**Hotel delivery robot: product brief**

**Who needs it**
- Hotel groups want room service, parcels and toiletries taken to guests' doors without tying up night staff.
- They buy in fleets with a service contract. Travelling technicians work on site with hand tools.
- Volume: 3,000 robots a year.

**The job**
- Carry two orders, 10 kg each, in separate locked compartments. A guest can open only their own.
- One compartment takes an upright carton 280 mm wide, 280 high and 350 deep, the other one 280 wide, 200 high and 350 deep.
- Call lifts over the hotel's wireless network and return to a charging dock unaided.
- Work an 8-hour shift between charges, at 1.2 m/s or more.

**The building**
- Pass a 550 mm gap and turn on the spot inside a 700 mm circle.
- No taller than 1,100 mm, no heavier than 75 kg.
- Climb 1:12 ramps laden, and stand on them without power.
- Cross door strips 20 mm high and lift gaps 35 mm wide.
- Notice table tops as well as walls and feet.
- Indoors only: carpet, tile and wet-mopped floors.

**People**
- Anyone at either end can stop it at once. From full speed on a level floor it stops within 1 m.
- A closing compartment presses on a hand with at most 100 N.
- A guest may lean on the top with 300 N, or push a closed compartment with 150 N. Nothing breaks and it stays on its wheels.
- A spilled 330 ml can stays in its compartment.

**Service**
- Staff can wheel a stopped or flat robot away.
- The battery is changed on site.

**The maker**
- A service-robot firm with its own assembly hall, and suppliers for machining, sheet metal, welding, castings, forgings, extrusions, plastics, rubber, springs, printing and electronics.

---

**Two cartons in a narrow column**

Two upright cartons 280 mm wide need over 560 mm side by side, which the 550 mm gap rules out. So the cabins stand one above the other. Their openings are 320 x 315 and 320 x 225 mm and the liners are 398 mm deep. Under them is a base 242 mm high for wheels, battery and electronics. The shell is 490 x 420 mm and 975 mm high.

**Turning in 700 mm**

Two driven wheels steer by their difference in speed. With the axle in the middle, the front corners of the bumper sweep a radius of 302 mm, a 605 mm circle. An axle only 100 mm further back would sweep 774 mm. A middle axle needs support at both ends, so four 75 mm castors stand on a 340 x 270 mm pattern.

**Six wheels on an uneven floor**

With rigid drive wheels, a 20 mm strip under the front castors would lift the axle by 20 x 194/340 = 11 mm and the robot would lose its grip. Each hub motor therefore hangs on a trailing rocker, pivoted 220 mm ahead of the axle. The wheel drops 15 mm and rises 21.

A coil spring 265 mm behind the pivot gives 95.5 N, which is 95.5 x 265/220 = 115 N at the wheel. Both springs and the 7.9 kg of motors press the tyres down with about 307 N. On a 1:12 ramp the laden robot needs 83 x 9.81/12 = 68 N. At friction 0.5 the tyres give 153 N before thrust changes their load. Reverse thrust lifts the rockers and leaves 119 N. Stiffer springs would grip better, but would take load off the castors that keep the column upright.

The rockers are forged in 6061 and milled where axle, pivot and spring fit. At 6,000 a year that wastes less metal than milling from plate. A damper on each checks its bounce.

**Torque and brakes**

The hub motors give 6 N m rated, so 2 x 6/0.0825 = 145 N against the ramp's 68 N. They run at 174 rpm, or 1.5 m/s. A geared motor beside each wheel would take room from the battery. Spring-applied brakes of 5 N m hold 121 N without power. From 1.5 m/s that stops 83 kg in about 0.8 m, close to the limit of grip.

**Doors that stay inside the outline**

A hinged door on a 320 mm opening would swing about that far into the guest's way. Sliding doors in one plane would need another 315 mm of height to park in, making 1,290 mm. So the doors run in two layers: the upper slides 315 mm down outside the lower, and the lower slides 240 mm up behind the upper. Only one cabin can be fully open at a time, which suits the privacy rule.

Each leaf hangs on a 12 mm rail at either side. One worm motor turns a cross shaft with a toothed belt at each end, so the leaf can't rack, and the worm locks it without power. A 20-tooth T5 pulley moves the belt 100 mm a turn, so 60 rpm gives 100 mm/s. A current limit of 1 N m gives 1/0.0159 = 63 N. The lower leaf closes downward, and its weight of roughly 1 kg adds 10 N. The motors sit in the bay between the cabins.

**What carries the load**

A 6 mm S355 base plate holds the battery low. Two 8 mm castor plates stand on spacers above it, and four 16 mm posts carry the column. A 150 N push puts 37.5 N of shear on each post. Over 131 mm, held at both ends, that is 2.5 N m and about 6 MPa. The push also tilts the column, which puts about 170 N along each post and adds 1 MPa. Two bent 3 mm side frames carry rails and bearings, whose holes are machined in one jig per frame. A shelf and a top plate tie them together.

**Skins at 3,000 a year**

Skirts, panels, doors, liners and cap are injection-moulded ABS, mostly 3 mm thick. Thermoforming would leave bosses, ribs and grooves to be added by hand. Moulding asks for draft, and slides for the skirts' side openings. The rear corners are 6063 extrusions, skin and upright in one. Flat steel parts are laser-cut and bent, so they need no tools of their own.

**Spills**

Both cabin floors are level and sunk 15.5 mm behind the opening's edge. On a level floor each holds 1.7 litres. An edge of 5.5 mm in the smaller cabin would hold 0.45 litres, and less than 0.1 nose down on a 1:12 ramp. Sponge gaskets seal the liners' rims, and the waist below is a tray that drains outside the electronics bay.

**Seeing and stopping**

A laser scanner sweeps 207 mm above the floor through a slot in the base, but it misses table tops. A depth camera beside it looks up as steeply as 66 degrees, so it sees a 750 mm table edge until about 560/tan 66 = 250 mm away. A second one looks down. Sonars face both ways.

A latching stop button sits 142 mm high in front, for a foot, and another 927 mm high at the rear, for a hand. They are wired in series. A contact strip leads the front button by almost 2 mm and trips within 1.5, so a wall trips it before it touches the button.

**Power and cables**

A 25.6 V, 24 Ah pack stores 614 Wh. If it refuses braking current, a 2.2 ohm resistor takes 30.5²/2.2 = 423 W. Motors, castors, rails, belts, computers, sensors and battery are bought. Cables climb the two rear corners, and none crosses a door's travel. A key switch frees the wheel brakes straight from the pack; with a flat pack, a portable battery or a hand charger in the socket beside it feeds the switch.

**Assembly and service**

The base is built upward from its plate: castors, drives, electronics, then the battery from below, and the skirts. Deck, frames, shelf and door drives follow, then liners, surround, doors, panels and cap. The cap comes off with two screws and an 8 mm slide. The battery leaves through a bottom hatch with the robot laid down.

**Check against the brief**

- Cartons: met. The clear openings are 320 x 314 and 320 x 224 mm, and 398 mm of depth takes the cartons' 350.
- 10 kg a cabin: to be tested.
- Separate locked access: fitted for, with a self-locking worm for each leaf. Release to the right guest and forcing a leaf are to be tested.
- Lift calls and docking: fitted for, to be tested in a hotel.
- 8-hour shift: just missed. At 70 W with a tenth of the charge kept back, 553/70 = 7.9 h. The pack must still hold 8 x 70/0.9 = 622 Wh when worn to four fifths, so 622/0.8 = 778 Wh when new, and the larger base must make room for a box about a quarter bigger. The 70 W is to be measured.
- Speed: met, 1.5 m/s against 1.2.
- 550 mm gap: met, 423 mm over the bumper.
- 700 mm circle: met, 605 mm.
- Height: met, 975 of 1,100 mm.
- Mass: met as drawn. 63 kg is specified; the pieces add up nearer 66, of 75 allowed. The weighted base may make it 74, larger pack included, which is to be weighed.
- Ramp: met at friction 0.5, climbing and parked: with the weighted base it needs 94 x 9.81/12 = 77 N of the 119.
- Strips, gaps and carpet: a 20 mm strip is missed from rest. A square edge takes 1.9 times the front castors' 289 N, or 550, and the tyres grip with at most 217. Castors that climb it from rest would be 200 mm across, too big for the 700 mm circle, so a run-up whose speed is still to be worked out must carry it over. Otherwise forward to be tested, with the lowest screw heads 25.8 mm up. In reverse missed: even a 10 mm sill has to be taken forward, so navigation must turn the robot to face every strip.
- Table tops, walls and feet: to be tested ahead. Astern only a sonar looks out, 167 mm up, and misses table tops, so a depth camera must be added there.
- Stop at either end: met. The rear button has no bumper, so backing into a wall can latch it. Hitting one at speed can latch the front button too. The cap needs a buffer that outreaches its button's 12 mm, and the front a strip that crushes less.
- Stop within 1 m: about 0.8 m, or 1.5²/2 x 94/121 = 0.9 m with the weighted base, plus 0.15 m for each 0.1 s the brakes take to close, to be tested. Missed on wet tile: at friction 0.3 the tyres hold 78 N, which makes 1.4 m. Top speed must come down to 1.2 m/s, for 0.9 m.
- Closing force: about 73 N at the lower door once the current limit acts; the first knock is to be tested.
- 300 N on top: to be tested.
- 150 N push: missed on stability. At the upper door, 731 mm up, it makes 110 N m. The empty robot's castors carry about 310 N, so the front pair lifts at 310 x 0.194 = 60 N m. After reversing, the castors have swung round, and the whole robot tips at about 618 x 0.146 = 90 N m. The outline leaves no room to set them wider. So the base must grow and be weighted low down to 74 kg: the castors then have to touch down at least 110/726 = 0.152 m out on every side, and further for the lean on the springs. With 24 mm of trail, wheels that reach 63 mm from their swivels sweep 2 x (√2 x 176 + 63) = 624 mm; whether lean and skirt fit into the rest of the 700 mm circle, and into the 550 mm gap, is still to be worked out. Breakage is to be tested.
- Spill: met on a level floor at steady speed, with 1.7 litres in each cabin. Nose down on a 1:12 ramp to be tested in both cabins: the 15.5 mm edge keeps 3.2 x 0.155² x 12/2 = 0.46 litres, or about 0.36 once the mat and the rounded corners are taken off, which clears the can by under a tenth. Missed in hard braking: a stop from 1.5 m/s within 0.8 m tilts the drink by 1.5²/(2 x 0.8 x 9.81), or 1 in 7, and the edge then keeps at most 3.2 x 0.155² x 7/2 = 0.27 litres. How much higher both edges must stand for that is still to be worked out and tested.
- Wheeling away: met. On the hand charger a flat robot would go no further than the mains lead, so a portable 24 V, 2 Ah battery for that socket comes with each robot. It is limited like the charger to the 2 A the socket's lead is meant for, which covers the brakes' 2 x 0.75 = 1.5 A, and lasts 2/2 = 1 hour.
- Battery change on site: met, but the 63 kg robot must be laid down for it, or 74 kg with the weighted base. The service manual asks for two people, who lower it onto a mat: it is heaviest at the foot, so each holds less than 74/4 = 19 kg at the top.

The surround is a long, thin moulding. Its filling pressure, estimated at 110 MPa, needs proving in the first tool.

**63 kg that can still fall on someone**

The model that follows has neither the larger, weighted base nor the larger pack, nor cabin edges high enough for hard braking, nor a sure way over strips, nor a camera astern, nor a top speed low enough for wet tile. All six hold up its release.

design.py (build123d, millimetres) builds the pieces and their assembly, and ends with product, the parts list, where each made piece names the folder of its shop programs. Its other words: bodies: what moves as one, the first standing still; joins: how the copies of a body hold; joints: a tree, each at 0 in the pose drawn; stops: copies that meet at the end of a range; loops: pins that close a linkage; couples: gears, screws, belts and cables; rolls: how it runs on the floor; springs: their two ends; order: each copy with the way it comes from, and how far; show: about six seconds of the product at work; along: threaded on before the wire is fixed; carries: the load of its use; yearly: how many are made in a year; spec: the ratings, loads, sizes and flows of such a product; drives: what moves each axis; tools: tool points with their payload; harnesses: wires and cables with their ends, holds and runs, cut to length. Part 1 of 4:

FILE: design.py
"""Two-cabin hotel delivery robot. +x is the door end and the way of travel, +y its left side."""
import functools
import math

from build123d import *


# Outside
LENGTH, WIDTH, HEIGHT, CORNER = 490, 420, 975, 70
CORNER_X, CORNER_Y = LENGTH / 2 - CORNER, WIDTH / 2 - CORNER
Z_SKIRT, Z_SLOT, Z_WAIST, Z_DECK, Z_CAP, Z_CROWN = 28, 196, 220, 242, 905, 953
WALL, SEAM, RIB = 3, 0.5, 1.8
DRAFT, SKIRT_DRAFT, DEEP_DRAFT = 1, 0.6, 0.55  # upright walls lean by this much
SLOT_X = 125  # rear wall of the scanner slot
LIGHT_Z, LIGHT_H, LIGHT_X, LIGHT_Y = 156, 16, 185, 85
LENS_R, LENS_T, LENS_LIP = 65, 4, 1.15
BUTTON_Z, BEZEL_D, BEZEL_RIM, MUSHROOM_H = 142, 56, 60, 27
CAP_BUTTON_Z, CAP_BUTTON_HOLE, CAP_BEZEL_RIM = 927, 38, 42  # a second stop button, at hand height in the cap's rear wall
CAP_BEZEL_D = CAP_BUTTON_HOLE - 0.2
BEZEL_DEEP, CAP_BEZEL_DEEP = 20, 15  # each mushroom stands proud of its rim by more than its travel, so a foot or a palm latches it
BUMPER_Z, BUMPER_H, BUMPER_T, BUMPER_X = 44, 14, 10, 207  # the strip trips before a wall touches the mushroom
MAIN_SWITCH_Z, CONTROL_HOLE = 206, 16.2  # panel hole for a 16 mm control
SERVICE_Z, SERVICE_D, SERVICE_HOLE, SERVICE_NUT, SERVICE_ANGLES = 210, 12, 12.2, 4.3, (12, 30)  # brake release and charging socket, M12, in the left rear corner
RELEASE_L, JACK_L, TAG_L = 17, 14, 4.5
SONAR_Z = {1: 180, -1: 167}  # front and rear
SONAR_D, SONAR_PITCH = 14, 28
GRIP_X, GRIP_Z, GRIP_L, GRIP_H, GRIP_DEEP = -88, 191, 115, 30, 15
STRAP_Z, STRAP_T, STRAP_HOLES = 118, 4, (18, 136)
STRIP_Z, STRIP_L, STRIP_W, STRIP_T, STRIP_STUDS = (88, 62), 60, 12, 1.5, 36
RING_SEAT = WALL + 0.5 + 2.4  # behind wall, washer and nut
SCREEN_X, SCREEN_TILT = 85, 4.5
GLASS, DISPLAY, GLASS_T, GLASS_R = (194, 256), (140, 217), 1.5, 5
TAPE_W, TAPE_T = 8, 0.5  # under the glass's border
SEAT_TOP, SEAT_FOOT, SEAT_FOOT_X = (218, 280), (456, 340), 7
PANEL_GAP, PANEL_HOOK = 2, 3  # the panels are shorter than their room, which takes up shrinkage and warmth
SIDE_PANEL_W, REAR_PANEL_W, PANEL_H, TONGUE, PANEL_DEEP = 339, 269, Z_CAP - PANEL_GAP - Z_DECK, 5, 5.6
SIDE_RIBS, PANEL_TABS = (12, 45), (55, 115)
CAP_SCREW_Y, CAP_SCREW_Z = 115, 925
FACE_X = 175  # back of the door surround
OPENING_W, OPENING_R = 320, 16
CABINS = {"Upper": (586, 315), "Lower": (261, 225)}  # lower edge and height of each opening
CABIN_FLOOR = {"Upper": 570.5, "Lower": 245.5}  # level, and sunk 15.5 behind the opening's edge, which keeps in the load and 1.7 litres of drink
CABIN_DEEP, LINER_WALL = 398, 3.5  # with their draft the cabins hold 40.5 and 29 litres
GASKET, LINER_X = 3, FACE_X - 2  # each liner's rim squeezes a sponge strip against the surround
COLLAR, COLLAR_T = 20, 3.5  # a collar stiffens the edge of each opening; it and the nose are thicker than the wall, to lead the melt
NOSE_X, NOSE_W, NOSE_Z = 229, 326, (sum(CABINS["Lower"]) + 1, CABIN_FLOOR["Upper"])
MAT, MAT_EDGE, MAT_SLOT, MAT_PITCH, MAT_ROWS = (380, 270, 3), 4, (16, 110), (32, 125), 11

# Doors
DOOR_X, DOOR_BOSS_X = 180, 185.5
DOOR_Z = {"Upper": (570, 892), "Lower": (255, 586)}
PLOUGH_H, PLOUGH_OUT, PLOUGH_LAND = 16, 5.5, 1  # the lower door's top edge leans out to the upper door, and wedges a leaning bag back as it rises
LIP_H = 10  # a sponge lip on each edge that closes a gap; it stops 3 short of cap and sill
DOOR_INSET = {"Upper": (0, 0), "Lower": (10, 20)}  # at the front, at the sides
STROKE = {"Upper": -315, "Lower": 240}
CARRIER_T, CARRIER_LEG, CARRIER_HALF = 1.5, 12.5, 16
CARRIER_Y = {"Upper": 192.5, "Lower": 181}
CARRIER_FOOT = {"Upper": 632, "Lower": 320}
DOOR_BOSS_Y = {"Upper": 200.5, "Lower": 174.5}

# Door drives
DOOR_BORE = {"Upper": 18, "Lower": 23.5}
RAIL_X = {"Upper": 76, "Lower": 156}
CARRIAGE_Z = {"Upper": 853.5, "Lower": 543.5}
RAIL_PITCH, CARRIAGE_L, CARRIAGE_H, CARRIAGE_HOLES, CARRIAGE_THREAD = 25, 45.4, 13, 20, 3.5  # miniature rail 12, long carriage
BELT_BACK, SWITCH_BACK = 46, 18.5  # behind the rail
SWITCH_BEYOND, SWITCH_L = 22, 28  # a switch faces the carriage's steel flank, 1 mm off, over the last 3 mm of the stroke
IDLER_THROW, IDLER_COLLAR = 1, 11  # the idler's eccentric sleeve tensions the belt
BELT_PITCH, BELT_TEETH, BELT_W, BELT_Y, PULLEY_TEETH = 5, 168, 10, 177, 20  # T5
PULLEY_R = PULLEY_TEETH * BELT_PITCH / (2 * math.pi)
BELT_SPAN = (BELT_TEETH - PULLEY_TEETH) * BELT_PITCH / 2
SHAFT_Z, SHAFT_D, SHAFT_L, SHAFT_FLAT = 511, 8, 381, 0.5
PULLEY_SCREW, COLLAR_SCREW = 10.5, 8
MOTOR_Y, MOTOR_HOLES, MOTOR_MID = 83, (48, 30), -11
HANGER_HOLES, HANGER_REACH = 34, 13
LEAD_HOLE_Z, KEY_HOLE, MOTOR_FLOAT, SHAFT_LEAD = 566, 9, 1, 1
CLAMP_T = 3.5
CLAMP_Y = CARRIER_Y["Lower"] + CARRIER_T + CLAMP_T  # back of the belt clamps

# Chassis
Z_BASE, BASE_T, PLATE_INSET = 31, 6, 10
Z_FLOOR = Z_BASE + BASE_T
Z_CASTOR, CASTOR_PLATE_T, CASTOR_PLATE_X = 100, 8, 93
Z_BAY = Z_CASTOR + CASTOR_PLATE_T
WHEEL_D, WHEEL_W, TRACK = 165, 46, 340
AXLE_D, AXLE_FLATS, AXLE_END = 16, 14, 102
BRAKE_D, BRAKE_T, BRAKE_Y = 84, 17, 134
CASTOR_X, CASTOR_Y, CASTOR_D, CASTOR_TRAIL, CASTOR_WELL = 170, 135, 75, 24, 66  # a wheel swivels 4 clear of its well
CASTOR_HOLES = (61.5, 51.5)
POST_D, END_THREAD, END_BORE = 16, 14, 17
SPACERS = [(e * x, s * y) for e in (1, -1) for x, y in ((103, 62), (220, 40)) for s in (1, -1)]
POSTS = [(x, s * 179) for x in (104, -145) for s in (1, -1)]
SKIRT_EARS = [(x, s * y) for x, y in ((223, 18), (100, 190)) for s in (1, -1)]
ROCKER_Y, ROCKER_W, ROCKER_DROOP, ROCKER_BUMP, FORGE_DRAFT = 118, 30, 4, 5.5, 3  # the wheel drops 15 and rises 21
TAIL_X, TAIL_UNDER, TAIL_TOP, RAMP_X, KNEE_X, ARM_TAPER = -64, 9.5, 21.5, -28, 80, 3  # from the axle
PIVOT_X, PIVOT_Z, PIVOT_D, BUSH_D, BOSS_R, BOSS_W, BOSS_FLAT = 220, 129, 12, 14, 12, 28, 54  # the milled faces run on past the fork's cheeks
PIVOT_UP, SOLE = PIVOT_Z - WHEEL_D / 2, 0.5 - AXLE_FLATS / 2
FORK_X, FORK_L, FORK_T, FORK_SCREWS, FORK_DOWELS, DOWEL_D, DOWEL_SLOT = 201, 62, 4, 26, 48, 5, (6, 5.2)
FORK_W = BOSS_W + 2.6 + 2 * FORK_T  # two bush flanges and 0.6 of play
PIN_D, PIN_HEAD, PIN_OVER, PIN_PLAY = PIVOT_D - 0.05, 16, 4.5, 0.6
CLAMP, CLAMP_HOLES = (44, ROCKER_W, 12), (28, 14)
ROD_X, ROD_D, ROD_SHOULDER, ROD_TOP, ROD_THREAD, TOMMY_D, TOMMY_Z = -45, 10, 65, 210, 24, 4, 45
ROD_SLOT_X, ROD_SLOT, POCKET_D, POCKET_DEEP = ROD_X - 2, (21, 11.5), 26.6, 2
SPRING_D, SPRING_WIRE, SPRING_COILS, SPRING_FREE, SPRING_FITTED = 26, 2.8, 10.5, 110, 90  # 115 N and 6.9 N/mm at each wheel; the castors keep half the weight
CUP_D, CUP_T, CUP_SPIGOT, DROOP_STOP, BUMP_STOP, STOP_D, STOP_BORE = 30, 3, 4, 8, 60, 18, 9.7
DAMPER_X, DAMPER_L, DAMPER_TUBE, DAMPER_PIN, DAMPER_EYE, DAMPER_THREAD = 75, 111, 84, 8, 20, 11  # eye to eye on a level floor; shoulder screws ISO 7379
FOOT, FOOT_HOLES = (32, 16, 20), 20
DAMPER_Y, DAMPER_Z = ROCKER_Y - ROCKER_W / 2, Z_FLOOR + FOOT[2] / 2  # the faces that the shoulder screws seat on, and the lower eye
HORN_UP, HORN_R = DAMPER_Z + DAMPER_L - WHEEL_D / 2, 9
FOOT_SCREWS = [(DAMPER_X + e * FOOT_HOLES / 2, s * (DAMPER_Y + FOOT[1] / 2)) for s in (1, -1) for e in (1, -1)]
BATTERY, BATTERY_PLAY, CHEEK_HOLES = (176, 116, 155), 0.5, (110, 146)
CHEEK_Y = BATTERY[1] / 2 + BATTERY_PLAY
HATCH, HATCH_HOLES, BATTERY_PAD, BATTERY_PAD_Y = (192, 184), (140, 168), (20, 150, 9), 42
PLUG_BAY_X, PLUG_BAY_Y, BATTERY_LEAD_Y = -138, 38, -15  # under the hatch, behind the pack
HATCH_SCREWS = [(e * HATCH_HOLES[0] / 2, s * HATCH_HOLES[1] / 2) for e in (1, -1) for s in (1, -1)] + [(PLUG_BAY_X - 10, 0)]
DRIVER_AT, DRIVER_HOLES = (-166, -90), (28, 140)
RESISTOR_AT, RESISTOR, RESISTOR_HOLES = (-109, -162), (14, 50, 15), [(s * 10.7, s * 19.8) for s in (1, -1)]
RESISTOR_SCREWS = [(RESISTOR_AT[0] + x, RESISTOR_AT[1] + y) for x, y in RESISTOR_HOLES]
POWER_AT, POWER_BOARD = (-164, 78), (104, 164)
COMPUTER_AT, COMPUTER_HOLES = (144, -50), 84
FAN_AT, FAN_HOLES = (132, 24), 32
SCANNER_X, SCANNER_D, SCANNER_HOLES = 195, 56, 30  # it sweeps the plane 207 above the floor
BRIDGE_Z, BRIDGE_W, BRIDGE_Y = 174, 64, (-148, 60)
BRIDGE_FEET = [(SCANNER_X + dx, y) for dx in (-22, 22) for y in (BRIDGE_Y[0] - 11, BRIDGE_Y[1] + 11)]
COVER_SCREWS = [(176, 44), (176, -44)]
EYE_X, EYE_Y, FLOOR_EYE_Z, EYE_TILT = 234, 70, 236, 37  # both depth cameras stand in the slot's mouth, and see from 8 to 66 degrees up and down
EYE_HOLES, EYE_UP, EYE_NECK, EYE_FOOT, EYE_FOOT_HOLES = 44, 13, 26, 20, 16
EYE_SCREWS, FLOOR_EYE_SCREWS = ([(EYE_X - EYE_FOOT, y + s * EYE_FOOT_HOLES / 2) for s in (1, -1)] for y in (-EYE_Y, EYE_Y))
WINDOW_AT, WINDOW, WINDOW_T, WINDOW_H, WINDOW_LAP = (231, -73), (18.4, 70), 1.2, 8.5, 2.4
WAIST_WAYS = [((231.5, 85), (19.6, 94), 3), ((81, -85), (74, 90), 15)]  # middle, size and radius: for the floor camera, and for the hand that plugs it in
KERB_H, DRAIN_D, DRAINS = 8, 8, [(200, 190), (200, -190)]

# Column frame
DECK_T, DECK_INSET, SHEET = 3, 6, 2
FRAME_Y, FRAME_T, FRAME_BACK = 165, 3, -165
FRAME_OUT = FRAME_Y + FRAME_T
Z_SHELF, Z_ROOF = 561, Z_CAP + SHEET
PORT_R, PORT_ANGLES, PORT_THREAD = 57, (30, 60), 16
PORTS = [(-CORNER_X - PORT_R * math.cos(math.radians(a)), s * (CORNER_Y + PORT_R * math.sin(math.radians(a)))) for s in (1, -1) for a in PORT_ANGLES]
WAIST_BOSSES = [(x, s * 110) for x in (150, -200) for s in (1, -1)]
SILL_BOSSES = [(208, 110), (208, -110)]
SHELF_SCREWS, SHELF_SCREW_Z = (-130, -10, 93), Z_SHELF - 11
ROOF_SCREWS = [(x, s * 179) for s in (1, -1) for x in (-140, -10, 140)]
FACE_SCREWS = [(s * 174.5, z) for s in (1, -1) for z in (285, 575, 865)]
LINTEL_SCREWS, LINTEL_Z = [(186, 55), (186, -55)], sum(CABINS["Upper"]) + 0.1
LINER_SCREW_X, LINER_SCREW_IN = 166, 45
CAP_BOSSES, CAP_SLIDE, INSERT_D, INSERT_L = [(x, s * 100) for x in (212, -200) for s in (1, -1)], 8, 5.6, 8
SHOULDER_D, STUD_SHOULDER, LOCK_SHOULDER = 5.5, SHEET + 0.2, 10  # the cap's screws tighten on their shoulders, not on the plastic
TAB_X, TAB_W, TAB_TOP = LOCK_SHOULDER + 0.25 - LENGTH / 2, 20, CAP_SCREW_Z + 8
JAMB_X, JAMB_STEP, JAMB_WALL, JAMB_STANDOFF, JAMB_KEY = 120, 166.5, 1.2, 28, 7
JAMB_Y, JAMB_Z = (FRAME_OUT + JAMB_STANDOFF, WIDTH / 2 - WALL - 0.3), (Z_DECK + 2, Z_CAP - 2)
JAMB_SCREWS = [(x, z + way * inset) for z, way in zip(JAMB_Z, (1, -1)) for x, inset in ((138, 10), (160, 26))]
MULLION_X, MULLION_FACE, MULLION_WEB, MULLION_STANDOFF, MULLION_L, MULLION_PASS = 144, (3, 7), 2, 21, 652, 7.5
MULLION_Y, MULLION_SCREWS = FRAME_OUT + MULLION_STANDOFF, [(MULLION_X + 5, z) for _, z in JAMB_SCREWS]
PANEL_RESTS, REST_STANDOFF = [(0, z) for z in (475, 620, 765)], 30
TRUNK_X, TRUNK_Y, TRUNK_HOLE = -180, 180, 25
RISER_Y, RISER_TIES = TRUNK_Y + 9.5, [264 + 123 * k for k in range(6)]  # beside the trunks: the stop circuit on the left, the network lead on the right
STOP_PLUG = (-172, 85, Z_ROOF + 6.5)  # the cap's stop button is unplugged here
CAMERA_X, CAMERA_HOLES, CAMERA_DROP, PORTHOLE_D, PANE_D = -20, 40, 70, 24, 36
PAD_X, PAD = (70, -105), (24, 260, 6)
DOOR_BOARD_AT, DOOR_BOARD = (-105, 30), (90, 130)
BOARD_T, BOARD_EDGE, STANDOFF = 2, 5, 10
SPEAKER_X, RADIO_X, EAR_HOLES = 205, -130, 80
CLEAR = {3: 3.4, 4: 4.5, 5: 5.5, 6: 6.6}  # clearance holes, ISO 273
SUNK = {3: 6.72, 4: 8.4}  # heads of countersunk screws, ISO 10642 and ISO 7050
CLINCH = {3: 4.2, 4: 5.4, 5: 6.4}  # holes for self-clinching nuts

SIDES, DOORS = (1, -1), ("Upper", "Lower")
UP, DOWN, AHEAD, ASTERN = (0, 0, 1), (0, 0, -1), (1, 0, 0), (-1, 0, 0)
LEFT, RIGHT = (0, 1, 0), (0, -1, 0)
CUT, KEEP = Mode.SUBTRACT, Mode.INTERSECT


def slope(degrees):
    return math.tan(math.radians(degrees))


def level(z):
    return Plane.XY.offset(z)


def across(x):
    return Plane.YZ.offset(x)


def aim(at, way, x_dir=None):
    """A place whose z axis points that way."""
    return Plane(origin=at, x_dir=x_dir, z_dir=way).location


def corners(size, at=(0, 0)):
    return [(at[0] + a * size[0] / 2, at[1] + b * size[1] / 2) for a in SIDES for b in SIDES]


def board_holes(size, at=(0, 0)):
    return corners([v - 2 * BOARD_EDGE for v in size], at)


def outline(inset=0, mode=Mode.ADD):
    """The robot's plan."""
    RectangleRounded(LENGTH - 2 * inset, WIDTH - 2 * inset, CORNER - inset, mode=mode)


def patch(x0, x1, y0, y1, radius=0, mode=Mode.ADD):
    with Locations(((x0 + x1) / 2, (y0 + y1) / 2)):
        if radius:
            RectangleRounded(abs(x1 - x0), abs(y1 - y0), radius, mode=mode)
        else:
            Rectangle(abs(x1 - x0), abs(y1 - y0), mode=mode)


def holes(d, points, mode=CUT):
    with Locations(*points):
        Circle(d / 2, mode=mode)


def block(x0, x1, y0, y1, z0, z1, mode=Mode.ADD):
    with Locations(((x0 + x1) / 2, (y0 + y1) / 2, (z0 + z1) / 2)):
        Box(abs(x1 - x0), abs(y1 - y0), abs(z1 - z0), mode=mode)


def rounds(d, z0, z1, points=((0, 0),), mode=Mode.ADD):
    with Locations(*[(x, y, (z0 + z1) / 2) for x, y in points]):
        Cylinder(d / 2, abs(z1 - z0), mode=mode)


def cones(d0, d1, z0, z1, points=((0, 0),), mode=Mode.ADD):
    with Locations(*[(x, y, (z0 + z1) / 2) for x, y in points]):
        Cone(d0 / 2, d1 / 2, z1 - z0, mode=mode)


def countersinks(m, z, way, points):
    """Clearance holes for screws whose heads lie flush at z; way is 1 where they point up."""
    with Locations(*[aim((x, y, z), (0, 0, way)) for x, y in points]):
        rounds(CLEAR[m], 0, 2 * WALL, mode=CUT)
        cones(SUNK[m] + 1, CLEAR[m], -0.5, (SUNK[m] - CLEAR[m]) / 2, mode=CUT)


def drafted(plane, size, radius, depth, draft, at=(0, 0)):
    """A rounded block that narrows away from its plane."""
    with BuildPart() as part:
        with BuildSketch(plane):
            with Locations(at):
                RectangleRounded(*size, radius)
        with BuildSketch(plane.offset(depth)):
            less = abs(depth) * slope(draft)
            with Locations(at):
                RectangleRounded(size[0] - 2 * less, size[1] - 2 * less, radius - less)
        loft(ruled=True)
    return part.part


def plan_body(z, depth, inset, draft, edge):
    """The robot's plan drawn up or down from z, with its far edge rounded."""
    with BuildPart() as part:
        add(drafted(level(z), (LENGTH - 2 * inset, WIDTH - 2 * inset), CORNER - inset, depth, draft))
        fillet(part.edges().group_by(Axis.Z)[-1 if depth > 0 else 0], edge)
    return part.part


def flange(plane, at, heading, width, length, t, angle=90, bores=()):
    """Bends a flange on the sheet that lies on plane, at the middle of an edge; the inside radius is t. Gives the flange's plane."""
    root = plane.location * Location((*at, 0), (0, 0, heading - 90))
    lift = 2 * t if angle > 0 else -t
    with BuildSketch(Plane(root * Rot(90, 0, 0))) as section:
        patch(-width / 2, width / 2, 0, t)
    revolve(section.sketch, Axis((0, 0, lift), (math.copysign(1, angle), 0, 0)).located(root), abs(angle))
    leg = Plane(root * Pos(0, 0, lift) * Rot(angle, 0, 0) * Pos(0, 0, -lift))
    with BuildSketch(leg) as face:
        patch(-width / 2, width / 2, 0, length)
        for d, points in bores:
            holes(d, points)
    extrude(face.sketch, t, dir=leg.z_dir)
    return leg


def skirt_lean(z):
    return (Z_WAIST - SEAM - z) * slope(SKIRT_DRAFT)


def on_end(end, z):
    """The middle of the skirt's front or rear face at that height: x across, y up, z outward."""
    return aim((end * (LENGTH / 2 - skirt_lean(z)), 0, z), (end, 0, -slope(SKIRT_DRAFT)), (0, end, 0))


def on_side(side, x, z):
    return aim((x, side * (WIDTH / 2 - skirt_lean(z)), z), (0, side, -slope(SKIRT_DRAFT)), (-side, 0, 0))


def on_cap(z):
    """The middle of the cap's rear face at that height: x across, y up, z outward."""
    return aim(((z - Z_CAP) * slope(DRAFT) - LENGTH / 2, 0, z), (-1, 0, slope(DRAFT)), RIGHT)


def rail_middle(door):
    return CARRIAGE_Z[door] + STROKE[door] / 2


def rail_length(door):
    return abs(STROKE[door]) + int(CARRIAGE_L)


def rail_holes(door):
    count = (rail_length(door) - 10) // RAIL_PITCH + 1
    return [(k - (count - 1) / 2) * RAIL_PITCH for k in range(count)]


def rail_screws(door):
    return [(RAIL_X[door], rail_middle(door) + v) for v in rail_holes(door)[::2]]


def buffer_points(door):
    return [(RAIL_X[door], rail_middle(door) + e * ((abs(STROKE[door]) + CARRIAGE_L) / 2 + 5)) for e in (-1, 1)]


def switch_points(door):
    return [(RAIL_X[door] - SWITCH_BACK, rail_middle(door) + e * (abs(STROKE[door]) / 2 + SWITCH_BEYOND)) for e in (-1, 1)]


def door_screws(door):
    low, high = CARRIER_FOOT[door] + 15, CARRIAGE_Z[door]
    return [low, (low + high) / 2, high]


def liner_screws(cabin):
    floor, high = CABINS[cabin]
    return [floor + LINER_SCREW_IN, floor + high - LINER_SCREW_IN]


def shaft_x(door):
    return RAIL_X[door] - BELT_BACK


SEAT = Plane(Location((SCREEN_X, 0, HEIGHT - SEAT_TOP[0] / 2 * math.sin(math.radians(SCREEN_TILT))), (0, SCREEN_TILT, 0)))


# ---- Shells of the base

@functools.cache
def skirt_body(inset):
    return plan_body(Z_WAIST - SEAM, Z_SKIRT + inset - Z_WAIST + SEAM, inset, SKIRT_DRAFT, 8 - inset)


def light_outline():
    """A left corner light from ahead, about its mid-height; its inner end slants."""
    tip, out, half = LIGHT_Y - 3, WIDTH / 2 + 12, LIGHT_H / 2
    with BuildSketch() as light:
        Polygon((tip, -half), (out, -half), (out, half), (tip + LIGHT_H, half), align=None)
        fillet(light.vertices(), 2.5)
    return light.sketch


def skirt_end_windows(end):
    """Openings for the lights and the sonar pair; for stop button and bumper plug, or main switch and charging studs."""
    with BuildPart() as part:
        with BuildSketch(across(LIGHT_X)):
            add(Pos(0, LIGHT_Z) * light_outline())
            mirror(about=Plane.YZ)
            holes(SONAR_D + 0.3, [(s * SONAR_PITCH / 2, SONAR_Z[end]) for s in SIDES], Mode.ADD)
            if end > 0:
                holes(BEZEL_D + 0.3, [(0, BUTTON_Z)], Mode.ADD)
                holes(BUMPER_H - 3, [(0, BUMPER_Z)], Mode.ADD)
            else:
                holes(CONTROL_HOLE, [(0, MAIN_SWITCH_Z)], Mode.ADD)
                holes(CLEAR[3], [(s * STRIP_STUDS / 2, z) for s in SIDES for z in STRIP_Z], Mode.ADD)
        extrude(amount=120)
    return part.part


def skirt_side_windows(end):
    with BuildPart() as part:
        with BuildSketch(Plane.XZ):
            holes(CLEAR[4], corners(STRAP_HOLES, (0, STRAP_Z))[:2], Mode.ADD)
            if end < 0:
                with Locations((-GRIP_X, GRIP_Z)):
                    RectangleRounded(GRIP_L + 0.3, GRIP_H + 0.3, 6.15)
        extrude(amount=WIDTH / 2 + 60, both=True)
    return part.part


def skirt(end):
    """One half of the base's shell, from the middle seam toward +x."""
    with BuildPart() as part:
        add(skirt_body(0))
        add(skirt_body(WALL), mode=CUT)
        with BuildSketch(level(Z_SKIRT - 1)):  # the floor is a lip with four ears
            outline(14)
            for x, y in SKIRT_EARS:
                with Locations((x + 11, y) if x > CORNER_X else (x, y + math.copysign(11, y))):
                    SlotOverall(40, 18, rotation=0 if x > CORNER_X else 90, mode=CUT)
            holes(CLEAR[4], SKIRT_EARS, Mode.ADD)
            holes(2 * CASTOR_WELL, [(CASTOR_X, s * CASTOR_Y) for s in SIDES], Mode.ADD)
        extrude(amount=WALL + 2, mode=CUT)
        block(-LENGTH, SEAM / 2, -WIDTH, WIDTH, 0, Z_DECK, CUT)
        if end > 0:
            with BuildSketch(Plane.XZ):  # scanner slot
                Polygon((SLOT_X, Z_SLOT - WALL), (LENGTH, Z_SLOT - WALL), (LENGTH, Z_WAIST), (SLOT_X - SEAM, Z_WAIST), align=None)
            extrude(amount=WIDTH, both=True, mode=CUT)
        add(skirt_end_windows(end), mode=CUT)
        add(skirt_side_windows(end), mode=CUT)
    return part.part


def make_front_skirt():
    return skirt(1)


def service_places():
    """On the rear skirt as it is drawn; z points outward."""
    return [Pos(CORNER_X, -CORNER_Y, SERVICE_Z) * Rot(0, 0, -a) * aim((CORNER - skirt_lean(SERVICE_Z), 0, 0), (1, 0, -slope(SKIRT_DRAFT)), LEFT) for a in SERVICE_ANGLES]


def make_rear_skirt(drilled=True):
    with BuildPart() as part:
        add(skirt(-1))
        if drilled:
            with Locations(*service_places()):
                rounds(SERVICE_HOLE, -2 * WALL, 1, mode=CUT)
    return part.part


def make_base_cover():
    """Floor and rear wall of the scanner slot; its top face is z = 0."""
    seat = BRIDGE_Z + SHEET - Z_SLOT
    with BuildPart() as part:
        with BuildSketch():
            outline(0.3)
            patch(SLOT_X + 0.3, LENGTH, -WIDTH, WIDTH, mode=KEEP)
            patch(SLOT_X - WALL, SLOT_X + 1, 4 - WIDTH / 2, WIDTH / 2 - 4)
            holes(SCANNER_D + 2, [(SCANNER_X, 0)])
            with Locations(WINDOW_AT):  # the depth camera looks up through here
                RectangleRounded(*WINDOW, 1, mode=CUT)
        extrude(amount=-WALL)
        with BuildSketch():  # rebate for its window
            with Locations(WINDOW_AT):
                RectangleRounded(*[v + 2 * WINDOW_LAP + 0.3 for v in WINDOW], 2)
        extrude(amount=-WINDOW_T, mode=CUT)
        rounds(SCANNER_D + 2 + 2 * RIB, 0, 2.5, [(SCANNER_X, 0)])  # a kerb keeps water out of the bay
        rounds(SCANNER_D + 2, 0, 2.5, [(SCANNER_X, 0)], CUT)
        add(drafted(Plane.XY, (WALL, WIDTH - 8), 1, Z_WAIST - SEAM - Z_SLOT, DRAFT, (SLOT_X - WALL / 2, 0)))
        cones(14, 15, seat, -1, COVER_SCREWS)
        cones(9, 10, seat + 2.5, 0, COVER_SCREWS, CUT)
        rounds(CLEAR[4], seat, 0, COVER_SCREWS, CUT)
    return part.part


def window_hood(inset):
    """Its front leans with the camera's face."""
    foot, top = -inset, WINDOW_H - inset
    with BuildPart() as part:
        for z in (foot, top):
            back, half = (v / 2 + WINDOW_T - inset - z * slope(3 * DRAFT) for v in WINDOW)
            with BuildSketch(level(z)):
                patch(-back, WINDOW[0] / 2 - 0.6 - z * slope(EYE_TILT) - inset / math.cos(math.radians(EYE_TILT)), -half, half)
        loft(ruled=True)
    return part.part


def make_camera_window():
    """A clear hood over the upward depth camera, 0.5 off its lenses"""
    with BuildPart() as part:
        with BuildSketch():
            RectangleRounded(*[v + 2 * WINDOW_LAP for v in WINDOW], 2)
        extrude(amount=-WINDOW_T)
        add(window_hood(0))
        add(window_hood(WINDOW_T), mode=CUT)
    return part.part


def corner_band(r0, r1, high, beyond):
    """A band that follows a corner of the plan, about the corner's axis."""
    with BuildPart() as part:
        with BuildSketch():
            for r, mode in ((r1, Mode.ADD), (r0, CUT)):
                with Locations((0, -CORNER_Y / 2)):
                    SlotCenterToCenter(CORNER_Y, 2 * r, rotation=90, mode=mode)
        extrude(amount=high, both=True)
        add(drafted(across(LIGHT_X - CORNER_X - beyond), (4 * CORNER, high), high / 2 - 1, CORNER, DEEP_DRAFT, (LIGHT_Y - CORNER_Y - beyond + 2 * CORNER, 0)), mode=KEEP)
    return part.part


def light_lens(side):
    with BuildPart() as part:
        with BuildSketch(across(LIGHT_X - CORNER_X + 0.2)):
            add(Pos(-CORNER_Y, 0) * light_outline())
            offset(amount=-0.2)
        extrude(amount=CORNER, taper=DEEP_DRAFT)
        add(corner_band(LENS_R + 0.5, LENS_R + LENS_T, LIGHT_H + 10, 5), mode=KEEP)
        with Locations(Location((0, LENS_R + 0.6, 0), (0, 0, -DRAFT))):
            block(0, CORNER, 0, CORNER, -LIGHT_H, LIGHT_H, CUT)  # it slides in along the side wall
        add(corner_band(LENS_R, LENS_R + LENS_LIP, LIGHT_H + 10, 5))  # bonding flange
        if side < 0:
            mirror(about=Plane.XY, mode=Mode.REPLACE)
    return part.part


def make_left_light_lens():
    return light_lens(1)


def make_right_light_lens():
    return light_lens(-1)


def grip_pocket():
    return drafted(Plane.XY, (GRIP_L - 5, GRIP_H - 5), 3.5, 2.5 - GRIP_DEEP, DRAFT)


def make_grip():
    with BuildPart() as part:
        add(drafted(level(-WALL), (GRIP_L, GRIP_H), 6, WALL, DRAFT))
        add(drafted(level(-WALL), (GRIP_L, GRIP_H), 6, WALL - GRIP_DEEP, DRAFT))
        add(drafted(level(-WALL), (GRIP_L + 12, GRIP_H + 12), 10, -2.5, DRAFT))
        add(grip_pocket(), mode=CUT)
    return part.part


def bezel(d, rim, deep):
    """The well of a stop button; its rim bears on the shell at z = 0."""
    with BuildPart() as part:
        cones(d - 1, d, -deep - 2, 0)
        fillet(part.edges().group_by(Axis.Z)[0], 3)
        cones(rim, rim - 0.3, 0, 1.2)
        cones(d - 5, d - 4, -deep, 1.2, mode=CUT)
        fillet(part.faces().filter_by(Plane.XY).sort_by(Axis.Z)[1].edges(), 1)
        rounds(CONTROL_HOLE, -deep - 2, 0, mode=CUT)
    return part.part


def make_button_bezel():
    return bezel(BEZEL_D, BEZEL_RIM, BEZEL_DEEP)


def make_cap_bezel():
    return bezel(CAP_BEZEL_D, CAP_BEZEL_RIM, CAP_BEZEL_DEEP)


def make_waist():
    """The white band under the column, and the ceiling of the scanner slot. Inside it is a tray that drains outside the base."""
    high, rim = Z_DECK - Z_WAIST, WALL + KERB_H
    with BuildPart() as part:
        add(plan_body(high, -high, 0, DRAFT, 3.5))
        add(plan_body(high, WALL - high, WALL, DRAFT, 1), mode=CUT)
        block(FACE_X, LENGTH, -WIDTH, WIDTH, high - WALL, high, CUT)  # the sill laps over the rim here
        cones(8.4, 8, WALL, high - DECK_T, WAIST_BOSSES)
        cones(3.1, 3.4, WALL, high - DECK_T, WAIST_BOSSES, CUT)
        cones(6.4, 6, WALL, FLOOR_EYE_Z - CARRIER_T - Z_WAIST, FLOOR_EYE_SCREWS)  # the floor camera hangs on these
        cones(2.15, 2.4, WALL, FLOOR_EYE_Z - CARRIER_T - Z_WAIST, FLOOR_EYE_SCREWS, CUT)
        rounds(CLEAR[4], 0, WALL, SILL_BOSSES, CUT)
        rounds(DRAIN_D, 0, WALL, DRAINS, CUT)
        for d, points in ((POST_D + 1, POSTS), (TRUNK_HOLE + 8, [(TRUNK_X, s * TRUNK_Y) for s in SIDES])):  # every way into the base has a kerb
            cones(d + 2 * RIB, d + 2 * RIB - 0.3, WALL, rim, points)
            cones(d, d + 0.3, WALL, rim, points, CUT)
            rounds(d, 0, WALL, points, CUT)
        for at, size, radius in WAIST_WAYS:
            add(drafted(level(WALL), [v + 2 * RIB for v in size], radius + RIB, KERB_H, DRAFT, at))
            add(drafted(level(WALL - 1), size, radius, KERB_H + 1, -DRAFT, at), mode=CUT)
            add(drafted(level(WALL - 1), size, radius, -WALL, -DRAFT, at), mode=CUT)
    return part.part


def make_sill():
    """Closes the waist under the doors, and sheds water over its rim; its top face is z = 0."""
    foot = Z_WAIST + WALL - Z_DECK
    with BuildPart() as part:
        with BuildSketch():
            outline()
            patch(FACE_X + 0.3, LENGTH, -WIDTH, WIDTH, mode=KEEP)
        extrude(amount=-WALL)
        for y, long in ((-170, 44), (-40, 24), (40, 24), (170, 44)):  # ribs that stand on the waist's floor
            add(drafted(level(-WALL), (long, RIB), 0.5, foot + WALL, DEEP_DRAFT, (FACE_X + 6 + long / 2, y)))
        cones(8, 8.4, foot, -WALL, SILL_BOSSES)
        cones(3.4, 3.1, foot, -WALL, SILL_BOSSES, CUT)
    return part.part


def make_seam_strap():
    with BuildPart() as part:
        with BuildSketch():
            RectangleRounded(STRAP_HOLES[0] + 16, STRAP_HOLES[1] + 16, 3)
            holes(4, corners(STRAP_HOLES))
        extrude(amount=STRAP_T)
    return part.part


def make_charging_strip():
    with BuildPart() as part:
        with BuildSketch():
            SlotOverall(STRIP_L, STRIP_W)
            holes(3, [(s * STRIP_STUDS / 2, 0) for s in SIDES])
        extrude(amount=STRIP_T)
    return part.part


# ---- Shells of the column

def panel(width, ribs, tabs):
    """Its show face is z = 0 and its lower edge y = 0; a sunk tongue runs down both sides, and tabs along the foot."""
    half = width / 2
    with BuildPart() as part:
        block(-half, half, 0, PANEL_H, -WALL, 0)
        for reach, drop, top in ((0, 0, -WALL), (TONGUE, 8, -WALL - 0.25)):
            for s in SIDES:
                block(s * (half - 2), s * (half + reach), -drop, PANEL_H, -PANEL_DEEP, top)
                block(s * tabs[0], s * tabs[1], -drop, 2, -PANEL_DEEP, top)
        for x in ribs:
            add(drafted(level(-WALL), (RIB, PANEL_H - 30), 0.5, -6, DRAFT, (x, PANEL_H / 2)))
    return part.part


def make_side_panel():
    """It slides down over three rubber rests and the door post."""
    with BuildPart() as part:
        add(panel(SIDE_PANEL_W, [s * x for x in SIDE_RIBS for s in SIDES], PANEL_TABS))
        for reach, top in ((0, -WALL), (PANEL_GAP + TONGUE, -WALL - 0.25)):  # tabs that stand between top plate and cap
            for s in SIDES:
                block(s * PANEL_TABS[0], s * PANEL_TABS[1], PANEL_H - 2, PANEL_H + reach, -PANEL_DEEP, top)
    return part.part


def make_rear_panel():
    """It hangs on the top plate, close under the cap, and grows downward."""
    half, seat = REAR_PANEL_W / 2, PANEL_H + SEAM + SHEET
    with BuildPart() as part:
        add(panel(REAR_PANEL_W, [k * REAR_PANEL_W / 3.5 for k in (-1, 0, 1)], (0, REAR_PANEL_W / 2)))
        for k in range(1, 6):  # cross ribs
            add(drafted(level(-WALL), (REAR_PANEL_W - 24, RIB), 0.5, -5.5, DRAFT, (0, k * PANEL_H / 6)))
        for reach, foot in ((0, PANEL_H), (PANEL_HOOK, seat)):  # a hook on the head of each tongue
            for s in SIDES:
                block(s * half, s * (half + TONGUE), foot, seat + PANEL_HOOK, -PANEL_DEEP - reach, -WALL - 0.25)
    return part.part


def make_door_post():
    (inner, outer), tip, cheek = JAMB_Y, FACE_X - 0.2, WIDTH / 2 - 8.3
    with BuildPart() as part:
        with BuildSketch():
            Polygon((JAMB_X, inner), (tip, inner), (tip, cheek), (JAMB_STEP, cheek), (JAMB_STEP, outer), (JAMB_X, outer), align=None)
            offset(amount=-JAMB_WALL, kind=Kind.INTERSECTION, mode=CUT)
            patch(tip - JAMB_WALL, tip, inner - 0.5, inner)
        extrude(amount=(JAMB_Z[1] - JAMB_Z[0]) / 2, both=True)
        with Locations(*[aim((x, inner, z - sum(JAMB_Z) / 2), LEFT) for x, z in JAMB_SCREWS]):
            rounds(CLEAR[3], 0, JAMB_WALL, mode=CUT)
            rounds(JAMB_KEY, 2 * JAMB_WALL, outer - inner, mode=CUT)
    return part.part


def make_mullion():
    tip, outer, middle = FACE_X - 0.2, MULLION_Y + MULLION_WEB, sum(JAMB_Z) / 2
    with BuildPart() as part:
        with BuildSketch():
            patch(MULLION_X, tip, MULLION_Y, outer)
            patch(tip - MULLION_FACE[0], tip, outer - MULLION_FACE[1], outer)
        extrude(amount=MULLION_L / 2, both=True)
        with BuildSketch(Plane.XZ):
            holes(CLEAR[3], [(x, z - middle) for x, z in MULLION_SCREWS], Mode.ADD)
            holes(MULLION_PASS, [(x, z - middle) for x, z in JAMB_SCREWS if x > MULLION_X], Mode.ADD)  # the door post's standoffs pass here
        extrude(amount=-outer, mode=CUT)
    return part.part


def make_corner_post():
    """Skin and upright in one, about the corner's axis."""
    with BuildPart() as part:
        with BuildSketch():
            Circle(CORNER)
            Circle(CORNER - 2.5, mode=CUT)
            patch(0, CORNER, 0, CORNER, mode=KEEP)
            for u0, u1, v0, v1 in ((-TONGUE, 0, CORNER - WALL, CORNER), (-TONGUE, 2, CORNER - 8, CORNER - 6), (0, 2, CORNER - 8, CORNER - 1)):
                patch(u0, u1, v0, v1)
                patch(v0, v1, u0, u1)
            with Locations(Rot(0, 0, 45)):
                spread = math.radians(PORT_ANGLES[1] - 45)
                patch(PORT_R * math.cos(spread) - 1, PORT_R * math.cos(spread) + 1, -PORT_R * math.sin(spread), PORT_R * math.sin(spread))
            with Locations(*[Rot(0, 0, a) for a in PORT_ANGLES]):
                patch(PORT_R, CORNER - 1, -1, 1)
                holes(10, [(PORT_R, 0)], Mode.ADD)
                holes(4.2, [(PORT_R, 0)])
        extrude(amount=Z_CAP - Z_DECK)
        with Locations(*[Rot(0, 0, a) for a in PORT_ANGLES]):
            rounds(5, 0, PORT_THREAD, [(PORT_R, 0)], CUT)
            rounds(5, Z_CAP - Z_DECK - PORT_THREAD, Z_CAP - Z_DECK, [(PORT_R, 0)], CUT)
    return part.part


def wedge(x0, x1, z0, z1, draft):
    """All that lies between two heights, which close in toward +x."""
    less = (x1 - x0) * slope(draft)
    with BuildPart() as part:
        with BuildSketch(Plane.XZ):
            Polygon((x0, z0), (x1, z0 + less), (x1, z1 - less), (x0, z1), align=None)
        extrude(amount=WIDTH, both=True)
    return part.part


def nose(inset):
    """The bulge that parts the two cabins behind the doors."""
    with BuildPart() as part:
        add(wedge(FACE_X + WALL - inset, NOSE_X + 1, NOSE_Z[0] + inset, NOSE_Z[1] - inset, DRAFT))
        with BuildSketch():
            RectangleRounded(2 * (NOSE_X - inset), NOSE_W - 2 * inset, 57 - inset)
        extrude(amount=Z_CAP, mode=KEEP)
    return part.part


def opening(edge, high, grow, draft):
    return drafted(across(FACE_X), (OPENING_W + 2 * grow, high + 2 * grow), OPENING_R + grow, COLLAR, draft, (0, edge + high / 2))


def collar(edge, high):
    return opening(edge, high, COLLAR_T + 0.3, DEEP_DRAFT) - opening(edge, high, 0, -DEEP_DRAFT)


def make_surround(drilled=True):
    foot = min(CARRIER_FOOT[door] + min(STROKE[door], 0) for door in DOORS) - 3
    with BuildPart() as part:
        with BuildSketch(across(FACE_X)):
            patch(-WIDTH / 2, WIDTH / 2, Z_DECK + 0.2, Z_CAP - SEAM)
            for door in DOORS:  # one window a side for both carriers
                head = CARRIAGE_Z[door] + CARRIER_HALF + max(STROKE[door], 0) + 3
                for s in SIDES:
                    patch(s * (CARRIER_Y[door] - 1), s * (CARRIER_Y["Upper"] + 8), foot, head, 1.5, CUT)
            for y, z in FACE_SCREWS:  # slots that point to the middle take up shrinkage and warmth
                with Locations((y, z)):
                    SlotOverall(5.4, 3.6, rotation=math.degrees(math.atan2(z - FACE_SCREWS[1][1], y)), mode=CUT)
        extrude(amount=WALL)
        with BuildSketch(level(Z_DECK + 0.2)):  # grooves for the side panels
            for y0, y1 in ((WIDTH / 2 - WALL, WIDTH / 2), (WIDTH / 2 - 8, WIDTH / 2 - 6)):
                Polygon((FACE_X, y0), (FACE_X, y1), (FACE_X - TONGUE, y1 - 0.1), (FACE_X - TONGUE, y0 + 0.1), align=None)
            mirror(about=Plane.XZ)
        extrude(amount=Z_CAP - SEAM - Z_DECK - 0.2)
        add(nose(0))
        add(collar(*CABINS["Upper"]))
        add(collar(CABINS["Lower"][0], CABINS["Lower"][1] + 2 * OPENING_R) & wedge(FACE_X, NOSE_X, 0, NOSE_Z[0] + WALL, DRAFT))  # its sides run up into the nose
        for edge, high in CABINS.values():
            add(opening(edge, high, 0, -DEEP_DRAFT), mode=CUT)
        add(nose(COLLAR_T), mode=CUT)
        for _, y in LINTEL_SCREWS:  # pads by which the lintel is screwed to the top plate
            add(drafted(across(FACE_X), (12, WALL), 0.5, COLLAR - 2, DEEP_DRAFT, (y, Z_CAP - WALL / 2)))
        if drilled:
            countersinks(3, LINTEL_Z, 1, LINTEL_SCREWS)
    return part.part


def door_body(which, inset):
    front, side = DOOR_INSET[which]
    with BuildPart() as part:
        with BuildSketch():
            RectangleRounded(LENGTH - 2 * (front + inset), WIDTH - 2 * (side + inset), CORNER - front - inset)
        if which == "Upper":
            extrude(amount=HEIGHT)
        else:
            extrude(amount=DOOR_Z[which][1] - PLOUGH_H)
            lean = Vector(PLOUGH_OUT + inset * (1 - PLOUGH_LAND / WALL), 0, PLOUGH_H)
            extrude(part.faces().sort_by(Axis.Z)[-1], lean.length, dir=lean.normalized())
    return part.part


def door_shell(which):
    points = [(s * DOOR_BOSS_Y[which], z) for s in SIDES for z in door_screws(which)]
    with BuildPart() as part:
        with Locations(across(DOOR_BOSS_X).location):  # screw bosses, each tied to the wall by a rib
            cones(5.8, 6.8, 0, 50, points)
        for y, z in points:
            with BuildSketch(Plane.XZ.offset(-y - math.copysign(10, y))):
                Polygon((DOOR_BOSS_X + 1, z - 0.7), (DOOR_BOSS_X + 50, z - 1.2), (DOOR_BOSS_X + 50, z + 1.2), (DOOR_BOSS_X + 1, z + 0.7), align=None)
            extrude(amount=10, both=True)
        add(door_body(which, WALL / 2), mode=KEEP)
        add(door_body(which, 0) - door_body(which, WALL))
        add(wedge(DOOR_X, LENGTH / 2 + 1, *DOOR_Z[which], DEEP_DRAFT), mode=KEEP)
        with Locations(across(DOOR_BOSS_X).location):
            cones(2.6, 2.05, 0, DOOR_BORE[which], points, CUT)
    return part.part


def make_upper_door():
    return door_shell("Upper")


def make_lower_door():
    return door_shell("Lower")


def cabin_height(cabin):
    return sum(CABINS[cabin]) - CABIN_FLOOR[cabin]


def liner_body(cabin, grow):
    """The cabin's room, grown on all sides; its mouth is x = 0 and its floor z = 0.
    The floor is level, so the mould draws out on a slant: the ceiling takes the draft of both, and the back is square to the slant."""
    top, back = cabin_height(cabin) + grow, -CABIN_DEEP - grow
    head = (back - top * slope(DRAFT)) / (1 + slope(DRAFT) * slope(2 * DRAFT))
    with BuildPart() as part:
        with BuildSketch(Plane.XZ):
            Polygon((0, -grow), (0, top), (head, top + head * slope(2 * DRAFT)), (back + grow * slope(DRAFT), -grow), align=None)
        extrude(amount=OPENING_W / 2 + grow, both=True)
        draft(part.faces().filter_by(Axis.Y), Plane.YZ, -DRAFT)
        fillet(part.edges().filter_by_position(Axis.X, back + OPENING_R, -OPENING_R), OPENING_R + grow)
        fillet(part.faces().sort_by(Axis.X)[0].edges(), 11 + grow)
    return part.part

def liner(cabin, drilled):
    floor, high = CABIN_FLOOR[cabin], cabin_height(cabin)
    with BuildPart() as part:
        for z in liner_screws(cabin):  # pads that bear on the frames, along the mould's pull
            add(drafted(Plane((1, 0, z - floor), LEFT, (1, 0, slope(DRAFT))), (2 * FRAME_Y + 0.1, 9), 0.5, -14, DEEP_DRAFT))
        block(0, 2, -WIDTH, WIDTH, 0, high, CUT)
        add(liner_body(cabin, LINER_WALL))
        add(liner_body(cabin, 0), mode=CUT)
        if drilled:
            with BuildSketch(Plane.XZ):
                holes(CLEAR[3], [(LINER_SCREW_X - LINER_X, z - floor) for z in liner_screws(cabin)], Mode.ADD)
            extrude(amount=WIDTH, both=True, mode=CUT)
            rounds(PORTHOLE_D, high - 10, high + 10, [(CAMERA_X - LINER_X, 0)], CUT)
    return part.part


def make_upper_liner(drilled=True):
    return liner("Upper", drilled)


def make_lower_liner(drilled=True):
    return liner("Lower", drilled)


def mat_slots():
    return [((k - (MAT_ROWS - 1) / 2) * MAT_PITCH[0], s * MAT_PITCH[1] / 2) for k in range(MAT_ROWS) for s in SIDES]


def make_cabin_mat():
    """Its slots keep cans from rolling"""
    with BuildPart() as part:
        with BuildSketch():
            RectangleRounded(MAT[0], MAT[1], 10)
            with Locations(*mat_slots()):
                SlotOverall(MAT_SLOT[1], MAT_SLOT[0], rotation=90, mode=CUT)
        extrude(amount=MAT[2])
    return part.part


def cap_body(inset):
    """The cap's rim is z = 0. The screen's seat rises out of its top and runs out toward the rear."""
    seat = Plane(Pos(0, 0, -Z_CAP) * SEAT.location).offset(-inset * 4 / 3)
    with BuildPart() as part:
        add(plan_body(0, Z_CROWN - Z_CAP - inset, inset, DRAFT, 6 - inset))
        with BuildSketch(level(Z_CROWN - Z_CAP - inset - 0.5)):
            with Locations((SEAT_FOOT_X, 0)):
                RectangleRounded(SEAT_FOOT[0] - inset / 2, SEAT_FOOT[1] - inset / 2, 50)
        with BuildSketch(seat):
            RectangleRounded(*SEAT_TOP, 18)
        loft(ruled=True)
    return part.part


def make_cap(drilled=True):
    seat = Plane(Pos(0, 0, -Z_CAP) * SEAT.location)
    with BuildPart() as part:
        add(cap_body(0))
        add(cap_body(WALL), mode=CUT)
        add(drafted(seat.offset(1), (GLASS[0] + 1.2, GLASS[1] + 1.2), 5.6, -GLASS_T - TAPE_T - 1, 6), mode=CUT)
        with BuildSketch():
            with Locations((SCREEN_X, 0)):
                RectangleRounded(GLASS[0] - 20, GLASS[1] - 18, 5)
        extrude(amount=HEIGHT - Z_CAP, mode=CUT)
        cones(10, 10.9, SHEET, Z_CROWN - Z_CAP + 0.5, CAP_BOSSES)
        cones(INSERT_D + 0.08, INSERT_D - 0.75, SHEET, Z_CROWN - Z_CAP - 0.5, CAP_BOSSES, CUT)
        reach, roof = TAB_X + LENGTH / 2 - 2, Z_CROWN - 2.5
        for y in [s * CAP_SCREW_Y + e * TAB_W / 4 for s in SIDES for e in SIDES]:  # ribs that bear on the top plate's tabs
            add(drafted(level(roof - Z_CAP), (reach, RIB), 0.5, Z_CAP + 10 - roof, DEEP_DRAFT, (TAB_X - reach / 2 + (roof - TAB_TOP) * slope(DEEP_DRAFT), y)))
        if drilled:
            with Locations(across(-LENGTH / 2).location):
                rounds(SHOULDER_D + 0.5, 0, 2 * WALL, [(s * CAP_SCREW_Y, CAP_SCREW_Z - Z_CAP) for s in SIDES], CUT)
            with Locations(Pos(0, 0, -Z_CAP) * on_cap(CAP_BUTTON_Z)):  # for the stop button's bezel
                rounds(CAP_BUTTON_HOLE, -2 * WALL, 1, mode=CUT)
    return part.part


# ---- Chassis and suspension

def make_base_plate():
    with BuildPart() as part:
        with BuildSketch():
            outline(PLATE_INSET)
            holes(2 * CASTOR_WELL, corners((2 * CASTOR_X, 2 * CASTOR_Y)))
            for s in SIDES:
                for e in SIDES:
                    patch(e * (CASTOR_X - 30), e * LENGTH, s * (CASTOR_Y - 30), s * WIDTH, mode=CUT)
                patch(-85, 91, s * (TRACK / 2 - WHEEL_W / 2 - 4), s * WIDTH, 8, CUT)
                patch(-32, 47, s * (AXLE_END - 4), s * WIDTH, 6, CUT)  # axle clamp and brake drop through here
            holes(CLEAR[6], SPACERS + FOOT_SCREWS + [(ROD_X, s * ROCKER_Y) for s in SIDES])
            holes(4, [(e * x, y) for e in SIDES for x, y in SKIRT_EARS] + corners(CHEEK_HOLES) + HATCH_SCREWS)
            patch(-BATTERY[0] / 2 - 1.5, BATTERY[0] / 2 + 1.5, -CHEEK_Y - 1, CHEEK_Y + 1, 5, CUT)  # the battery comes out downward
            patch(PLUG_BAY_X, 0, -PLUG_BAY_Y, PLUG_BAY_Y, 10, CUT)  # a hand unplugs it here first
            with Locations(FAN_AT):
                with GridLocations(12, 0, 4, 1):
                    SlotOverall(44, 6, rotation=90, mode=CUT)
        extrude(amount=BASE_T)
    return part.part


def fork_points(span):
    return corners((span, 2 * ROCKER_Y), (FORK_X, 0))


def castor_plate(end):
    with BuildPart() as part:
        with BuildSketch():
            outline(PLATE_INSET)
            patch(end * CASTOR_PLATE_X, end * LENGTH, PLATE_INSET - WIDTH / 2, WIDTH / 2 - PLATE_INSET, 4, KEEP)
            holes(CLEAR[6], [p for p in SPACERS + POSTS if p[0] * end > 0])
            holes(8, [p for s in SIDES for p in corners(CASTOR_HOLES, (end * CASTOR_X, s * CASTOR_Y))])
            if end > 0:
                holes(6, fork_points(FORK_SCREWS))
                holes(DOWEL_D, fork_points(FORK_DOWELS))  # H7
                holes(4, BRIDGE_FEET)
                patch(218, LENGTH, -14, 14, 5, CUT)  # way down for the bumper's lead
                holes(3, corners((FAN_HOLES, FAN_HOLES), FAN_AT) + [(COMPUTER_AT[0] - 16, COMPUTER_AT[1] + s * COMPUTER_HOLES / 2) for s in SIDES])
                holes(35, [FAN_AT])
            else:
                holes(4, corners(DRIVER_HOLES, DRIVER_AT))
                holes(3, board_holes(POWER_BOARD, POWER_AT) + RESISTOR_SCREWS)
                patch(-LENGTH, -218, -28, 28, 5, CUT)  # way up for the charging lead
                patch(PLUG_BAY_X, 0, BATTERY_LEAD_Y - 10, BATTERY_LEAD_Y + 10, 5, CUT)  # and for the battery's
        extrude(amount=CASTOR_PLATE_T)
    return part.part


def make_front_castor_plate():
    return castor_plate(1)


def make_rear_castor_plate():
    return castor_plate(-1)


def pillar(length):
    with BuildPart() as part:
        rounds(POST_D, 0, length)
        chamfer(part.edges().filter_by(GeomType.CIRCLE), 0.5)
        for z, way in ((0, 1), (length, -1)):
            rounds(6, z, z + way * END_THREAD, mode=CUT)
            rounds(5, z, z + way * END_BORE, mode=CUT)
    return part.part


def make_spacer():
    return pillar(Z_CASTOR - Z_FLOOR)


def make_post():
    return pillar(Z_DECK - DECK_T - Z_BAY)


def make_rocker(machined=True):
    """A forged arm about its axle: x ahead, y up, parted at z = 0. The damper hangs on its horn."""
    half, top, horn = CLAMP[0] / 2, PIVOT_UP + BOSS_R, HORN_UP + HORN_R
    chin = Vector(PIVOT_X, PIVOT_UP) + Vector(0, -BOSS_R).rotate(Axis.Z, -ARM_TAPER)
    with BuildPart() as part:
        with BuildSketch() as profile:
            with BuildLine():
                Polyline((PIVOT_X, top), (DAMPER_X + 18, top), (DAMPER_X + 7, horn), (DAMPER_X - 7, horn), (DAMPER_X - 18, top - 4),
                         (RAMP_X, TAIL_TOP), (TAIL_X, TAIL_TOP), (TAIL_X, TAIL_UNDER), (-half, TAIL_UNDER), (-half, SOLE - 2),
                         (half, SOLE - 2), (half, TAIL_UNDER), (KNEE_X, chin.Y + (chin.X - KNEE_X) * slope(ARM_TAPER)), chin)
                ThreePointArc(chin, (PIVOT_X + BOSS_R, PIVOT_UP), (PIVOT_X, top))
            make_face()
            fillet([v for v in profile.vertices() if v.X < PIVOT_X - BOSS_R], 4)
        extrude(amount=ROCKER_W / 2, taper=FORGE_DRAFT)
        fillet(part.edges().group_by(Axis.Z)[-1], 2)
        mirror(about=Plane.XY)
        if machined:
            block(-half, half, SOLE - 3, SOLE, -ROCKER_W, ROCKER_W, CUT)
            block(-AXLE_D / 2 - 0.05, AXLE_D / 2 + 0.05, SOLE, AXLE_FLATS / 2, -ROCKER_W, ROCKER_W, CUT)
            with Locations(aim((0, 0, 0), LEFT, AHEAD)):
                rounds(6, SOLE, SOLE + END_THREAD, corners(CLAMP_HOLES), CUT)
                rounds(5, SOLE, SOLE + END_BORE, corners(CLAMP_HOLES), CUT)
                rounds(POCKET_D, TAIL_TOP - POCKET_DEEP, TAIL_TOP + 1, [(ROD_X, 0)], CUT)
            with BuildSketch(Plane.XZ):
                with Locations((ROD_SLOT_X, 0)):
                    SlotOverall(*ROD_SLOT)
                with Locations(*[(PIVOT_X, s * (BOSS_W / 2 + 8)) for s in SIDES]):  # faces for the bushes' flanges
                    SlotCenterToCenter(2 * BOSS_FLAT, 16)
            extrude(amount=-top - 1, mode=CUT)
            rounds(5, -ROCKER_W, ROCKER_W, [(DAMPER_X, HORN_UP)], CUT)
            for s in SIDES:  # tapped from both sides, so that one rocker serves left and right
                rounds(6, s * ROCKER_W / 2, s * (ROCKER_W / 2 - DAMPER_THREAD - 2), [(DAMPER_X, HORN_UP)], CUT)
            rounds(BUSH_D, -ROCKER_W, ROCKER_W, [(PIVOT_X, PIVOT_UP)], CUT)  # H7 for the bushes
            chamfer([e for e in part.edges().filter_by(GeomType.CIRCLE) if abs(e.radius - BUSH_D / 2) < 0.01], 0.4)
    return part.part


def make_pivot_fork():
    """A channel that is doweled to the front castor plate: the front dowel places it, and the rear one aims it by a slot."""
    flat, eye, ahead = FORK_W / 2 - 2 * FORK_T, PIVOT_Z - Z_BAY - 2 * FORK_T, PIVOT_X - FORK_X
    with BuildPart() as part:
        with BuildSketch():
            Rectangle(FORK_L, 2 * flat)
            holes(CLEAR[6], [(s * FORK_SCREWS / 2, 0) for s in SIDES])
            holes(DOWEL_D, [(FORK_DOWELS / 2, 0)])  # H7
            with Locations((-FORK_DOWELS / 2, 0)):
                SlotOverall(*DOWEL_SLOT, mode=CUT)
        extrude(amount=FORK_T)
        for s in SIDES:
            cheek = flange(Plane.XY, (0, s * flat), s * 90, FORK_L, eye, FORK_T)
            with BuildSketch(cheek) as ear:
                Polygon((-s * FORK_L / 2, eye), (s * FORK_L / 2, eye), (s * FORK_L / 2, eye + BOSS_R + 1), (s * (ahead - BOSS_R), eye + BOSS_R + 1), align=None)
                fillet(ear.vertices().group_by(Axis.Y)[-1], BOSS_R)
            extrude(amount=FORK_T, dir=cheek.z_dir)
            with Locations(cheek.location):
                rounds(PIVOT_D, 0, FORK_T, [(s * ahead, eye)], CUT)
    return part.part


def make_pivot_pin():
    with BuildPart() as part:
        rounds(PIN_HEAD, -3, 0)
        rounds(PIN_D, 0, FORK_W + PIN_OVER)
        chamfer(part.edges().group_by(Axis.Z)[-1], 0.8)
        rounds(PIVOT_D, FORK_W + PIN_PLAY, FORK_W + PIN_PLAY + 1.15, mode=CUT)
        rounds(9, FORK_W, FORK_W + 2)  # groove for a DIN 6799 clip
    return part.part


def make_axle_clamp():
    """A steel cap that presses the axle's flats into the rocker; it stands 0.5 off the rocker's sole."""
    with BuildPart() as part:
        block(-CLAMP[0] / 2, CLAMP[0] / 2, -CLAMP[1] / 2, CLAMP[1] / 2, 0, CLAMP[2])
        rounds(CLEAR[6], 0, CLAMP[2], corners(CLAMP_HOLES), CUT)
    return part.part


def make_damper_foot():
    long, wide, high = FOOT
    with BuildPart() as part:
        block(-long / 2, long / 2, -wide / 2, wide / 2, 0, high)
        rounds(6, 0, END_THREAD, [(s * FOOT_HOLES / 2, 0) for s in SIDES], CUT)
        rounds(5, 0, high, [(s * FOOT_HOLES / 2, 0) for s in SIDES], CUT)
        with Locations(Plane.XZ.location):
            rounds(6, -wide, wide, [(0, high / 2)], CUT)
    return part.part
